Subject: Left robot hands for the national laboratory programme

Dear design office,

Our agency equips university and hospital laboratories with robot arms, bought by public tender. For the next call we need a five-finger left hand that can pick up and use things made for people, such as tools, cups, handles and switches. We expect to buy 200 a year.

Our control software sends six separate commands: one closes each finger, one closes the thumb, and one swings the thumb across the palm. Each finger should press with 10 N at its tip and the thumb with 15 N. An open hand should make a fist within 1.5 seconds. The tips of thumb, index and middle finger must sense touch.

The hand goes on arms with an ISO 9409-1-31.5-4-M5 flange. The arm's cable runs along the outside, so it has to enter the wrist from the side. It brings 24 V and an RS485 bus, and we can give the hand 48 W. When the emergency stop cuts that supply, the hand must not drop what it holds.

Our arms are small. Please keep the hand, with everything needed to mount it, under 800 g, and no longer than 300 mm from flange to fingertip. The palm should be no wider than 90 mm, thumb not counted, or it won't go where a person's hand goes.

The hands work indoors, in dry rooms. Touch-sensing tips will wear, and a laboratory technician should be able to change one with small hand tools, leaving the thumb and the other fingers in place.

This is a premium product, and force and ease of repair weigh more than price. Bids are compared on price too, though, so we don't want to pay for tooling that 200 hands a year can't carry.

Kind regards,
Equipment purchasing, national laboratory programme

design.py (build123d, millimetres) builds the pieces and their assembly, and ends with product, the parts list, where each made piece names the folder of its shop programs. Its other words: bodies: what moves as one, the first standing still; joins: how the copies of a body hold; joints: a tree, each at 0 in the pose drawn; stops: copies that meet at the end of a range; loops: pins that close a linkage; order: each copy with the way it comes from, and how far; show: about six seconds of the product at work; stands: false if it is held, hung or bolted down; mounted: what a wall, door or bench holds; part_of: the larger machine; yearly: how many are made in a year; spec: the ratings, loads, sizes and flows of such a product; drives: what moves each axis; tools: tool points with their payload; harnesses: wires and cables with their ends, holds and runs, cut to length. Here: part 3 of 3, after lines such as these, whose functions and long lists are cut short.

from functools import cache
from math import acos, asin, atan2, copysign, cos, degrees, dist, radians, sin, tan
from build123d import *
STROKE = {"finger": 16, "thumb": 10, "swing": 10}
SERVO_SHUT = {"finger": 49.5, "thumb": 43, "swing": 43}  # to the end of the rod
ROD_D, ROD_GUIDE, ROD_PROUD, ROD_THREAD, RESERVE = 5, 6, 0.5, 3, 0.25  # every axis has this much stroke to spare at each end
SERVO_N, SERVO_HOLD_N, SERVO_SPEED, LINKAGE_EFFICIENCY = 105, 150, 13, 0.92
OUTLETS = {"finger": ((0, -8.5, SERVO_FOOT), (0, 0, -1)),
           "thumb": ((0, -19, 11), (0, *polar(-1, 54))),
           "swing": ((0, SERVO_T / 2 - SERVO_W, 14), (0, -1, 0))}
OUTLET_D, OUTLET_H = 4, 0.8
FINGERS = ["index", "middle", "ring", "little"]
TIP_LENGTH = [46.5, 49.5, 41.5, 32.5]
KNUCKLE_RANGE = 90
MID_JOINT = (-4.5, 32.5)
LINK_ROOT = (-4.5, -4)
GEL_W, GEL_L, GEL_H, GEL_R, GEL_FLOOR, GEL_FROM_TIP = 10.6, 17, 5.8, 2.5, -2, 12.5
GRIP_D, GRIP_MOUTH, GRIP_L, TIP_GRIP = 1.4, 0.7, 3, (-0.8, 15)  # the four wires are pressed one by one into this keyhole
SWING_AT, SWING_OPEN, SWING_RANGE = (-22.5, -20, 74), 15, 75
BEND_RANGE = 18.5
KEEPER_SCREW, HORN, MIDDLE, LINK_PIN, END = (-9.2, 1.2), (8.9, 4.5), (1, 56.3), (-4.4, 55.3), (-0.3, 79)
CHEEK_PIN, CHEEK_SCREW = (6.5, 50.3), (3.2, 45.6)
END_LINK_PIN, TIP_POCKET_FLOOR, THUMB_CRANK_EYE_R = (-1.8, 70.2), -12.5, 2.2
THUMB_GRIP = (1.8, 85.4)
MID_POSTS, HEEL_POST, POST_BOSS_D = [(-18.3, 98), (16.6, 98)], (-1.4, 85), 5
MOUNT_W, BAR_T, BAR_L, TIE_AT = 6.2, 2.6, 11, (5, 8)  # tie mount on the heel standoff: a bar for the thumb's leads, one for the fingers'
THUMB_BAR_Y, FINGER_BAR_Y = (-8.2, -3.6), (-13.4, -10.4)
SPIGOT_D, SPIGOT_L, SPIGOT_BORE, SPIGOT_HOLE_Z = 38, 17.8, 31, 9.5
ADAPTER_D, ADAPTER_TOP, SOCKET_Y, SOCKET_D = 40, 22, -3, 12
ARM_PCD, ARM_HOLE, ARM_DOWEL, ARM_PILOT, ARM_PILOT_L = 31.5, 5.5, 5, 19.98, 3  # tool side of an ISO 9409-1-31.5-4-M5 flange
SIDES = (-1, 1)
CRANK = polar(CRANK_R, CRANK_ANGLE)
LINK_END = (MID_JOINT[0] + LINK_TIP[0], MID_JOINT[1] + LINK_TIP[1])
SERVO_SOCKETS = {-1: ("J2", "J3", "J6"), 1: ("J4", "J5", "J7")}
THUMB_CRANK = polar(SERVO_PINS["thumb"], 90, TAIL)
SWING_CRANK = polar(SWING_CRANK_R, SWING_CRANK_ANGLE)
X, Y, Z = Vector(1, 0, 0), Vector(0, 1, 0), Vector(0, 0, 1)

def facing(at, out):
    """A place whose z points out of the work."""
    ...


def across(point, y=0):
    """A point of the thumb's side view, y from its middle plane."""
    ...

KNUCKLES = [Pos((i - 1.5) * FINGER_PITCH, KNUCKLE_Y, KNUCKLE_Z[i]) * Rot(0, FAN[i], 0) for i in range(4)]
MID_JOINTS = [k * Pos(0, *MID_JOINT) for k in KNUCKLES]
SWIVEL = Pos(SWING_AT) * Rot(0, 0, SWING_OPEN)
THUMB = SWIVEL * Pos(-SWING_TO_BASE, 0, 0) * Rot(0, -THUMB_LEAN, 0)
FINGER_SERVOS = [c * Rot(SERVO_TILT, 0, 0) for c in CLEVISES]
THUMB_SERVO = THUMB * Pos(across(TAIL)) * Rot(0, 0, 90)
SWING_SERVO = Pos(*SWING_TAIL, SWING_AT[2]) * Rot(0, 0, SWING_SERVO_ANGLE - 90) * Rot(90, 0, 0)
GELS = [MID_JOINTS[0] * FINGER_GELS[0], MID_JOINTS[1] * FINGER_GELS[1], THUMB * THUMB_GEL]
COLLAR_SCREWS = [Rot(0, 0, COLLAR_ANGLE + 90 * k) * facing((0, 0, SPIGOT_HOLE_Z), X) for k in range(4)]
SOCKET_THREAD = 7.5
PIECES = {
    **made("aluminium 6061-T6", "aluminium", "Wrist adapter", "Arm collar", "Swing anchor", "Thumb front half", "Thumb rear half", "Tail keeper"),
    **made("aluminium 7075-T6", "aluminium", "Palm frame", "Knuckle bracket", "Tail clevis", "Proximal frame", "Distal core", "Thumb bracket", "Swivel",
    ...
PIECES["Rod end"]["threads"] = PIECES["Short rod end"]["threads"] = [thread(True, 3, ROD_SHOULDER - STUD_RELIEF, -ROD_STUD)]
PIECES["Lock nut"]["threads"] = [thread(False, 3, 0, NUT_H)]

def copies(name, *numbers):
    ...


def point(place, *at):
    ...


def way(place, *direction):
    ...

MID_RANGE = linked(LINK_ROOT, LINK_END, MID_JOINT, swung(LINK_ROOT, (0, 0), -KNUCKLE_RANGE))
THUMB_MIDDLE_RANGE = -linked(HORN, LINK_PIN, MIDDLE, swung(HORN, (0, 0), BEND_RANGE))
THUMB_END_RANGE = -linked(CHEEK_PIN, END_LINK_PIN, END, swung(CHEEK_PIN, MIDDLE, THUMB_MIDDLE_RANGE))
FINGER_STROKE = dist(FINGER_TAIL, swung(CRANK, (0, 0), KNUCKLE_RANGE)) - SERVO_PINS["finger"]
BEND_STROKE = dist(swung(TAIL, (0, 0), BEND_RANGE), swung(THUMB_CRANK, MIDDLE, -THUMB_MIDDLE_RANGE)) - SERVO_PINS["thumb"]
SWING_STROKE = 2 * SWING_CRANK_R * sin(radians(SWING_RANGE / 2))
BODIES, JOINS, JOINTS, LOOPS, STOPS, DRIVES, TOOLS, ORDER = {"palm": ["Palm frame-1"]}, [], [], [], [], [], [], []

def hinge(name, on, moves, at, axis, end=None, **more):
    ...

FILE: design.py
def servo_drive(joint, kind, place, axis, on, pushes, pin, case, rod, eye, nut, stroke, travel):
    """A servo that rocks on its tail pin and pushes a crank."""
    BODIES.update({f"{joint} servo": [case], f"{joint} rod": [rod, eye, nut]})
    hinge(f"{joint} servo", on, f"{joint} servo", point(place, 0, 0, 0), axis)
    JOINTS.append({"name": f"{joint} rod", "type": "slide", "on": f"{joint} servo", "moves": f"{joint} rod", "at": point(place, 0, 0, SERVO_SHUT[kind] - ROD_PROUD),
                   "axis": way(place, 0, 0, 1), "range": [-RESERVE, STROKE[kind] - RESERVE]})
    LOOPS.append({"between": [f"{joint} rod", pushes], "at": pin, "axis": axis})
    # rated: driving, less the pivots' friction; peak: what the servo holds; speed: without load
    # the torques are those at mid-stroke, and the linked joints draw on them too; at the ends of its range a finger has 0.8 and 0.65 of them, the swing 0.8, the thumb's bend 0.9 at least
    arm = stroke / (2 * sin(radians(travel / 2))) / 1000
    DRIVES.append({"joint": joint, "by": [case, rod], "rated": round(LINKAGE_EFFICIENCY * SERVO_N * arm, 2), "peak": round(SERVO_HOLD_N * arm, 2),
                   "speed": round(SERVO_SPEED * travel / stroke), "brake": True})  # there is no brake: the lead screw locks itself


def put(names, place=None, direction=None, travel=25):
    return {"put": [names] if isinstance(names, str) else names, **({"from": way(place, *direction), "travel": travel} if place else {})}


def press(hub, *names):
    JOINS.extend([name, hub, "press"] for name in names)


def fitted_eye(eye, nut, place):
    """The nut is run on to the stud before the stud goes into the rod."""
    ORDER.append({"group": f"eye {nut}", "steps": [put(eye), put(f"Lock nut-{nut}", place, -Z)]})
    return put(f"@eye {nut}", place, Z)


def touch_module(n, housing):
    # the gel pad is squeezed into its seat; silicone adhesive also beds its foot and closes the mouth behind the magnet
    JOINS.extend([[f"Touch board-{n}", housing, "glue"], [f"Gel pad-{n}", housing, "press"], [f"Magnet-{n}", f"Gel pad-{n}", "press"]])
    ORDER.extend([{"group": f"gel {n}", "steps": [put(f"Gel pad-{n}"), put(f"Magnet-{n}", GELS[n - 1], -Z)]},
                  {"group": f"touch {n}", "steps": [put(housing), put(f"Touch board-{n}", GELS[n - 1], Z), put(f"@gel {n}", GELS[n - 1], Z)]}])


# Every screw is set with medium threadlocker, and every pivot is greased. A shim fills each fork while its pin or bush is pressed.
# Pressed bushes close in a little, and a ball is pushed through them to bring them back to size.
# The play in the collar's screw holes lets it be set up against the wrist cover.
PALM = Location()
TIPS = ["Index housing-1", "Middle housing-1", "Ring tip-1", "Little tip-1"]
for i, (finger, k) in enumerate(zip(FINGERS, KNUCKLES)):
    n, left, right, axis = i + 1, 2 * i + 1, 2 * i + 2, way(k, 1, 0, 0)
    BODIES[f"{finger} proximal"] = [f"Proximal frame-{n}", f"Proximal pad-{n}", f"Knuckle pin-{n}", f"Pin screw-{n}", f"Finger sleeve-{n}", f"Crank pin-{n}",
                                    f"Joint screw-{n}", f"Pad carrier-{n}", *copies("Pad screw", left, right), *copies("Finger spacer", left, right)]
    BODIES[f"{finger} distal"] = [f"Distal core-{n}", TIPS[i], f"Long bush-{n}", f"Fork pin-{n}"]
    BODIES[f"{finger} link"] = [f"Finger link-{n}"]
    if i < 2:
        BODIES[f"{finger} distal"] += [f"Gel pad-{n}", f"Touch board-{n}", f"Magnet-{n}", *copies("Housing screw", left, right)]
        touch_module(n, TIPS[i])
    else:
        JOINS.append([TIPS[i], f"Distal core-{n}", "glue"])
    press(f"Knuckle bracket-{n}", *copies("Short bush", left, right))
    press(f"Distal core-{n}", f"Long bush-{n}")
    for holder, pin in (("Knuckle bracket", "Link pin"), ("Distal core", "Fork pin"), ("Proximal frame", "Crank pin"), ("Tail clevis", "Tail pin")):
        press(f"{holder}-{n}", f"{pin}-{n}")
    press(f"Proximal frame-{n}", f"Knuckle pin-{n}", f"Finger sleeve-{n}")
    JOINS.append([f"Proximal pad-{n}", f"Pad carrier-{n}", "glue"])
    STOPS.append({"joint": finger, "at": 0, "between": [f"Proximal frame-{n}", f"Knuckle bracket-{n}"]})
    hinge(finger, "palm", f"{finger} proximal", point(k, 0, 0, 0), axis, KNUCKLE_RANGE)
    hinge(f"{finger} middle joint", f"{finger} proximal", f"{finger} distal", point(k, 0, *MID_JOINT), axis, MID_RANGE)
    hinge(f"{finger} link", "palm", f"{finger} link", point(k, 0, *LINK_ROOT), axis)
    LOOPS.append({"between": [f"{finger} link", f"{finger} distal"], "at": point(k, 0, *LINK_END), "axis": axis})
    servo_drive(finger, "finger", FINGER_SERVOS[i], axis, "palm", f"{finger} proximal", point(k, 0, *CRANK), f"Finger servo-{n}", f"Finger servo rod-{n}", f"Rod end-{n}", f"Lock nut-{n}",
                FINGER_STROKE, KNUCKLE_RANGE)
    TOOLS.append({"on": TIPS[i], "at": point(MID_JOINTS[i], 0, GEL_FLOOR - GEL_H + 0.8, TIP_LENGTH[i] - GEL_FROM_TIP), "payload_kg": 1})
    ORDER += [{"group": f"{finger} servo", "steps": [put([f"Finger servo-{n}", f"Finger servo rod-{n}"]), fitted_eye(f"Rod end-{n}", n, FINGER_SERVOS[i]),
                                                     put(f"Tail clevis-{n}", k, -Z), put(f"Tail pin-{n}", k, X)]},
              {"group": f"{finger} core", "steps": [put(f"Distal core-{n}"), put(f"Long bush-{n}", k, X)]},
              {"group": f"{finger} pad", "steps": [put(f"Pad carrier-{n}"), put(f"Proximal pad-{n}", k, -Y)]},
              {"group": finger, "steps": [
                  put(f"Knuckle bracket-{n}"), put(f"Short bush-{left}", k, -X), put(f"Short bush-{right}", k, X), put(f"Finger link-{n}", k, -Y), put(f"Link pin-{n}", k, X),
                  put(f"@{finger} core", k, Z), put(f"Fork pin-{n}", k, X), put(f"@{finger} servo", FINGER_SERVOS[i], -Z),
                  put(f"Proximal frame-{n}", k, Y, 30), put(f"Knuckle pin-{n}", k, X), put(copies("Finger spacer", left, right), k, Y), put(f"Crank pin-{n}", k, X),
                  put(f"Finger sleeve-{n}", k, X), put([f"Pin screw-{n}", f"Joint screw-{n}"], k, -X)]}]

# The thumb has its whole bend from 7 degrees of swing on. Unswung, its first pad comes to lie in the palm's dish, which a standoff backs, at 14 degrees of bend.
# The controller keeps within this, and the servo's force cell stops it on contact.
BEND_AXIS, OPPOSED = way(THUMB, 0, 1, 0), {"after": {"thumb swing": SWING_RANGE}}
BODIES.update({
    "swivel": ["Swivel-1", "Horn pin-1", "Thumb tail pin-1", "Swing servo pin-1", *copies("Crank spacer", 1, 2), *copies("Short bush", 9, 10), *copies("Long bush", 5, 6)],
    "thumb first": ["Thumb front half-1", "Thumb rear half-1", "Front cheek-1", "Rear cheek-1", "Tail keeper-1", "First pad carrier-1", "First pad-1",
                    *copies("Thumb sleeve", 1, 2, 3), *copies("Thumb screw", 1, 2, 3, 6, 7, 8)],
    "thumb middle": ["Thumb middle-1", "Middle pad carrier-1", "Middle pad-1", "Thumb crank pin-1", *copies("Short bush", 11, 12), *copies("Thumb sleeve", 4, 5),
                     *copies("Thumb screw", 4, 5), *copies("Pad screw", 9, 10)],
    "thumb tip": ["Thumb tip-1", "Thumb housing-1", "Link pin-5", "Gel pad-3", "Touch board-3", "Magnet-3", *copies("Short bush", 13, 14), *copies("Thumb housing screw", 1, 2)],
    "front link": ["Side link-1", "Link bush-1"], "rear link": ["Side link-2", "Link bush-2"], "end link": ["End link-1", "Short bush-15"]})
press("Swivel-1", "Horn pin-1", "Thumb tail pin-1", "Swing servo pin-1", *copies("Short bush", 9, 10), *copies("Long bush", 5, 6))
press("Thumb bracket-1", "Swing pin-1")
press("Thumb rear half-1", *copies("Thumb sleeve", 1, 2))
press("Rear cheek-1", *copies("Thumb sleeve", 2, 3))
press("Thumb middle-1", "Thumb crank pin-1", *copies("Short bush", 11, 12), *copies("Thumb sleeve", 4, 5))
press("Thumb tip-1", "Link pin-5", *copies("Short bush", 13, 14))
press("Side link-1", "Link bush-1")
press("Side link-2", "Link bush-2")
press("End link-1", "Short bush-15")
press("Swing anchor-1", "Swing servo pin-2")
press("Wrist adapter-1", *copies("Foot dowel", 1, 2))

press("Palm frame-1", *copies("Bracket dowel", 1, 2))
JOINS += [["First pad-1", "First pad carrier-1", "glue"], ["Middle pad-1", "Middle pad carrier-1", "glue"], *[[pad, "Palm frame-1", "glue"] for pad in copies("Gap pad", 1, 2)]]
touch_module(3, "Thumb housing-1")
hinge("thumb swing", "palm", "swivel", point(PALM, *SWING_AT), [0, 0, 1], SWING_RANGE)
hinge("thumb bend", "swivel", "thumb first", point(THUMB, 0, 0, 0), BEND_AXIS, BEND_RANGE, **OPPOSED)
hinge("thumb middle joint", "thumb first", "thumb middle", point(THUMB, *across(MIDDLE)), BEND_AXIS, THUMB_MIDDLE_RANGE, **OPPOSED)
hinge("thumb end joint", "thumb middle", "thumb tip", point(THUMB, *across(END)), BEND_AXIS, THUMB_END_RANGE, **OPPOSED)
for name, on, root, pushes, end in (("front link", "swivel", HORN, "thumb middle", LINK_PIN), ("rear link", "swivel", HORN, "thumb middle", LINK_PIN),
                                    ("end link", "thumb first", CHEEK_PIN, "thumb tip", END_LINK_PIN)):
    hinge(name, on, name, point(THUMB, *across(root)), BEND_AXIS)
    LOOPS.append({"between": [name, pushes], "at": point(THUMB, *across(end)), "axis": BEND_AXIS})
servo_drive("thumb swing", "swing", SWING_SERVO, [0, 0, 1], "palm", "swivel", point(SWIVEL, *SWING_CRANK, 0), "Swing servo-1", "Swing servo rod-1", "Short rod end-1", "Lock nut-5",
            SWING_STROKE, SWING_RANGE)
servo_drive("thumb bend", "thumb", THUMB_SERVO, BEND_AXIS, "swivel", "thumb middle", point(THUMB, *across(THUMB_CRANK)), "Thumb servo-1", "Thumb servo rod-1", "Short rod end-2", "Lock nut-6",
            BEND_STROKE, BEND_RANGE)
TOOLS.append({"on": "Thumb housing-1", "at": point(GELS[2], 0, 0, GEL_H), "payload_kg": 1.5})

ORDER += [
    {"group": "bend servo", "steps": [put(["Thumb servo-1", "Thumb servo rod-1"]), fitted_eye("Short rod end-2", 6, THUMB_SERVO)]},
    {"group": "swing servo", "steps": [put(["Swing servo-1", "Swing servo rod-1"]), fitted_eye("Short rod end-1", 5, SWING_SERVO),
                                       put("Swing anchor-1", PALM, X), put("Swing servo pin-2", PALM, -Z)]},
    {"group": "front link", "steps": [put("Side link-1"), put("Link bush-1", THUMB, Y)]},
    {"group": "rear link", "steps": [put("Side link-2"), put("Link bush-2", THUMB, -Y)]},
    {"group": "end link", "steps": [put("End link-1"), put("Short bush-15", THUMB, -Y)]},
    {"group": "first pad", "steps": [put("First pad carrier-1"), put("First pad-1", THUMB, X)]},
    {"group": "thumb pad", "steps": [put("Middle pad carrier-1"), put("Middle pad-1", THUMB, X)]},
    {"group": "thumb tip", "steps": [put("Thumb tip-1"), put("Short bush-13", THUMB, -Y), put("Short bush-14", THUMB, Y), put("@end link", THUMB, -Z), put("Link pin-5", THUMB, -Y)]},
    {"group": "swivel", "steps": [put("Swivel-1"), put("Short bush-9", SWIVEL, -Z), put("Short bush-10", SWIVEL, Z), put("Long bush-5", SWIVEL, -Y), put("Long bush-6", SWIVEL, Y)]},
    {"group": "thumb", "steps": [
        put("Thumb middle-1"), put("Short bush-11", THUMB, -Y), put("Short bush-12", THUMB, Y), put("@thumb tip", THUMB, X + Z * 1.5, 40),
        put("@front link", THUMB, -Z), put("@rear link", THUMB, -Z), put("@bend servo", THUMB, -Z, 70), put("Thumb crank pin-1", THUMB, Y),
        put(copies("Thumb sleeve", 4, 5), THUMB, Y), put("@swivel", THUMB, -Z), put(["Horn pin-1", "Thumb tail pin-1"], THUMB, -Y),
        put("@touch 3", THUMB, X + Z * 0.2), put("Thumb housing screw-1", THUMB, -Y), put("Thumb housing screw-2", THUMB, Y), put("@first pad", THUMB, X),
        put("Thumb rear half-1", THUMB, Y), put("Thumb front half-1", THUMB, -Y), put("Rear cheek-1", THUMB, Y), put(["Front cheek-1", "Tail keeper-1"], THUMB, -Y),
        put(copies("Thumb sleeve", 1, 2, 3), THUMB, Y), put(copies("Thumb screw", *range(1, 8)), THUMB, -Y), put("Thumb screw-8", THUMB, Y),
        put("@swing servo", SWING_SERVO, -Z), put(copies("Crank spacer", 1, 2), SWIVEL, Y), put("Swing servo pin-1", PALM, -Z),
        put("Thumb bracket-1", PALM, Y), put("Swing pin-1", PALM, Z), put("Pin screw-5", PALM, -Z)]},
    {"group": "frame", "steps": [put("Palm frame-1"), put(copies("Bracket dowel", 1, 2), PALM, -Y)]},
    put("Wrist adapter-1"), put("Connector-1", PALM, -Z, 30), put("Connector nut-1", PALM, Z), put(copies("Foot dowel", 1, 2), PALM, Z),
    put("@frame", PALM, Z), put(copies("Foot screw", 1, 2, 3, 4), PALM, -Z, 30), put(copies("Standoff", *range(1, 6)), PALM, -Y), put(copies("Gap pad", 1, 2), PALM, -Y),
    put("Main board-1", PALM, -Y), put(copies("Board screw", 1, 2, 3), PALM, -Y)]
for i, finger in enumerate(FINGERS):
    ORDER += [put(f"@{finger}", PALM, -Y, 45), put(copies("Frame screw", 2 * i + 1, 2 * i + 2, 2 * i + 9, 2 * i + 10), PALM, Y)]
ORDER += [
    put("@thumb", PALM, -Y, 50), put([*copies("Anchor screw", 1, 2), *copies("Bracket screw", 1, 2)], PALM, Y), put("Tie mount-1", PALM, -Y),
    put("@touch 1", KNUCKLES[0], Z), put("@touch 2", KNUCKLES[1], Z), put(copies("Housing screw", 1, 2, 3, 4), PALM, -Y),
    put("Ring tip-1", KNUCKLES[2], Z), put("Little tip-1", KNUCKLES[3], Z),
    *[put(f"@{finger} pad", PALM, -Y) for finger in FINGERS], put(copies("Pad screw", *range(1, 9)), PALM, -Y),
    put("@thumb pad", THUMB, X), put(copies("Pad screw", 9, 10), THUMB, X + Z),
    {"put": ["Palm shell-1"], "path": [[0, -7, 30], [0, -40, 5]]}, put(copies("Shell screw", 1, 2), PALM, -Y), put("Side screw-1", PALM, X),
    put("Back shell-1", PALM, Y), put(copies("Shell screw", 3, 4, 5, 6), PALM, Y),
    put("Wrist cover-1", PALM, -Z, 70), put("Arm collar-1", PALM, -Z),
    *[put(f"Collar screw-{n}", place, Z) for n, place in enumerate(COLLAR_SCREWS, 1)]]

# Rails: 24 V from the arm, through the wrist connector to J1 and a 4 A fuse: 1.8 A at full grip, 4.4 A for a moment if all six servos stall together.
#        The arm's stop button cuts it, and the lead screws then hold the grip.
#        Two of 8 V, 6 A from synchronous converters: one to J2, J3 and J6 (index, middle, thumb bend), one to J4, J5 and J7 (ring, little, thumb swing).
#        3.3 V, 0.05 A to the controller and to J8 to J10, from a regulator that either 8 V rail keeps up.
# Each servo holds its own driver, position track and force cell; its lead brings 8 V and the serial bus. It takes 0.8 A at work and 2 A for a moment
# as it starts or stalls. Its plug bears 2 A and its power wires 2.5 A, behind a resettable fuse that holds 1.1 A and trips at 1.95 A.
HARNESSES = []
SERVO_RAILS = {name: f"+8V_{n}" for n, s in enumerate(SIDES, 1) for name in SERVO_SOCKETS[s]}
SERVO_CORES = [("{}>SERVO{}", 26, "red", 0.8), ("GND", 26, "black", 0.8), ("TX", 30, "yellow", 0.01), ("RX", 30, "blue", 0.01)]


def socket_of(reference, keyed):
    """Leads are cut to length and threaded first, and get their housings then."""
    return {"board": "Main board-1", "ref": reference, "keyed": keyed, "fitted_in_place": True}


def servo_lead(name, case, place, kind, reference, after, *run, **holds):
    outlet = place * facing(*OUTLETS[kind])
    HARNESSES.append({"name": f"{name} lead", "after": after,
                      "ends": {"servo": {"on": case, "by": "lead", "at": point(outlet, 0, 0, OUTLET_H), "out": way(outlet, 0, 0, 1)},
                               "plug": socket_of(reference, "four ways; all six sockets are one bus, and each servo has its own address")},
                      "holds": holds, "runs": [{"via": ["servo", *run, "plug"], "cover": "twisted"}],
                      "wires": [[net.format(SERVO_RAILS[reference], reference[1:]), f"servo.{k}", f"plug.{k}", f"AWG{gauge} silicone {'black' if kind == 'thumb' else colour}", amps]
                                for k, (net, gauge, colour, amps) in enumerate(SERVO_CORES, 1)]})


def touch_lead(name, n, reference, after, *runs, **holds):
    HARNESSES.append({"name": f"{name} touch lead", "after": after,
                      "ends": {"sensor": {"board": f"Touch board-{n}", "ref": "J1", "out": way(GELS[n - 1], 0, -1, 0)},
                               "plug": socket_of(reference, "finer pitch than the servo plugs; the three leads are labelled")},
                      "holds": holds, "runs": list(runs),
                      "wires": [[net, f"sensor.{k}", f"plug.{k}", "AWG32 flex black", 0.01] for k, net in enumerate(("SCL", "GND", "+3V3", f"SDA>SDA{n}"), 1)]})


def led(*points):
    return [point(PALM, *p) for p in points]


def gripped(housing, place, at, board):
    """The keyhole in a tip's housing."""
    return {"by": housing, "at": point(place, *at), "along": way(place, *-Z), "after": board}


def tied(at, y, along, after="Tie mount-1"):
    """A cable tie round a lead and a bar of the tie mount."""
    return {"tie": "Tie mount-1", "at": point(Pos(across(HEEL_POST)), *across(at, y)), "along": list(along), "after": after}


HARNESSES.append({"name": "Host lead", "after": "Main board-1",
                  "ends": {"host": {"on": "Connector-1", "by": "solder", "at": point(PALM, 0, SOCKET_Y, SPIGOT_L + SOCKET_THREAD), "out": [0, 0, 1], "row": [1, 0, 0], "pitch": 2},
                           "plug": {"board": "Main board-1", "ref": "J1"}},
                  "runs": [{"via": ["host", 42, *led((-3, -9, 35), (-2, -17, 42)), "plug"], "cover": "twisted"}],
                  "wires": [[net, f"host.{k}", f"plug.{k}", f"AWG22 silicone {colour}", amps]
                            for k, (net, colour, amps) in enumerate((("GND", "black", 2), ("VIN", "red", 2), ("A", "yellow", 0.05), ("B", "green", 0.05)), 1)]})
FINGER_RUNS = [[60, *led((-21, -1.5, 92.5), (-14, -2.5, 90), (-12, -1.5, 79), (-11, -2, 64))], [61, *led((-7, -1, 79), (-5.5, -1.5, 60), (-6.5, -5, 50))],
               [54, *led((3.5, 0, 79), (3, 1, 62), (5, -3, 52))], [75, *led((18, -0.5, 86), (6.5, 0.3, 79), (9, 1.8, 66), (16, -0.5, 52), (13, -4, 47))]]
for i, (finger, run) in enumerate(zip(FINGERS, FINGER_RUNS)):
    servo_lead(finger.capitalize(), f"Finger servo-{i + 1}", FINGER_SERVOS[i], "finger", f"J{i + 2}", f"@{finger}", *run)
servo_lead("Swing", "Swing servo-1", SWING_SERVO, "swing", "J7", "@thumb", 32, *led((14, -9, 45), (11, -9, 39)))
# Every lead that crosses a driven joint is tied in the palm, so that neither the motion nor a snag reaches its plug.
# Between tip and tie a touch lead slides under the pads, and its slack goes into the palm.
servo_lead("Thumb", "Thumb servo-1", THUMB_SERVO, "thumb", "J6", "Tie mount-1", 50, *led((-22.5, -19.5, 87), (-12, -10, 88)), "palm",
           85, *led((15, -9, 86), (12, -15, 70), (-6, -15, 48)), palm=tied((TIE_AT[0], MOUNT_W / 2 + 1.2), THUMB_BAR_Y[1] - 1, X))
for i, (finger, side, length, gallery, down) in enumerate((("Index", 1, 132, [(-22, -9, 136), (-6, -7, 134.5), (0.2, -8, 120)], [80, *led((4, -15.5, 79), (8, -17, 58), (12, -13, 38))]),
                                                           ("Middle", -1, 125, [(-5, -10, 134), (-0.8, -4, 124), (-1, -3, 112)], [83, *led((-5.5, -17, 79), (0, -18, 58), (5, -13, 38))]))):
    k, m, y = KNUCKLES[i], MID_JOINTS[i], sum(FINGER_BAR_Y) / 2
    touch_lead(finger, i + 1, f"J{i + 8}", f"@touch {i + 1}",
               ["sensor", TIP_LENGTH[i] - 33, "tip", length, point(m, 0, -2.2, 6), point(m, 0, -3.1, 0), point(k, 0, -5.2, 16), point(k, 0, -7, 3), point(k, 0, -8.1, -4),
                point(k, 0, -7, -12), *led(*gallery), "palm", *down, "plug"],
               tip=gripped(TIPS[i], m, (0, *TIP_GRIP), f"Touch board-{i + 1}"), palm=tied((side * (MOUNT_W / 2 + 0.8), TIE_AT[i]), y, -Z, f"@touch {i + 1}"))
touch_lead("Thumb", 3, "J10", "@touch 3",
           ["sensor", 10, "tip", 125, *[point(THUMB, *across(p)) for p in ((2.9, 79), (4, 70), (7.5, 60), (10.5, 51), (12, 32))], point(THUMB, 13.2, -2.6, 15),
            *led((-21, -22, 87.5), (-11, -13, 88)), "palm", 90, *led((13, -12, 85), (9, -17, 70), (-12, -13, 44)), "plug"],
           tip=gripped("Thumb housing-1", THUMB, across(THUMB_GRIP), "Touch board-3"), palm=tied((TIE_AT[1], MOUNT_W / 2 + 0.8), THUMB_BAR_Y[0] + 0.7, X))

OPEN = {name: 0 for name in (*FINGERS, "thumb swing", "thumb bend")}
PINCH = {**OPEN, "index": 42, "middle": 10, "ring": 5, "thumb swing": 68}
product = {
    "name": "Five-finger dexterous robot hand",
    "yearly": 200,
    "pieces": PIECES, "bodies": BODIES, "joins": JOINS, "joints": JOINTS, "loops": LOOPS, "stops": STOPS, "drives": DRIVES, "tools": TOOLS, "order": ORDER, "harnesses": HARNESSES,
    "show": [{"move": {**OPEN, "index": 42, "middle": 25, "ring": 10, "little": 5}, "seconds": 0.8},
             {"move": PINCH, "seconds": 0.9},
             {"move": {**PINCH, "thumb bend": 6.2}, "seconds": 0.5},
             {"move": {**OPEN, "thumb swing": 68}, "seconds": 0.8},
             {"move": {**OPEN, "thumb swing": 72, "thumb bend": 18}, "seconds": 0.7},
             {"move": {**OPEN, "thumb swing": 72}, "seconds": 0.7},
             {"move": {**OPEN, "thumb swing": 15}, "seconds": 0.8},
             {"move": {**OPEN, "thumb swing": 15, **dict.fromkeys(FINGERS, 82)}, "seconds": 1.4},
             {"move": OPEN, "seconds": 1.4}],
    "stands": False, "mounted": ["Arm collar-1"], "part_of": "robot arm",
    "spec": {"grams": 621 + 95, "volts": 24, "watts": 48,
             "mates": [["Arm collar-1", f"PCD {ARM_PCD}"]],
             "loads": [{"on": tool["on"], "at": tool["at"], "newtons": 10 * tool["payload_kg"], "way": push}
                       for tool, push in zip(TOOLS, [*[way(k, *Y) for k in KNUCKLES], way(GELS[2], *-Z)])]},
}
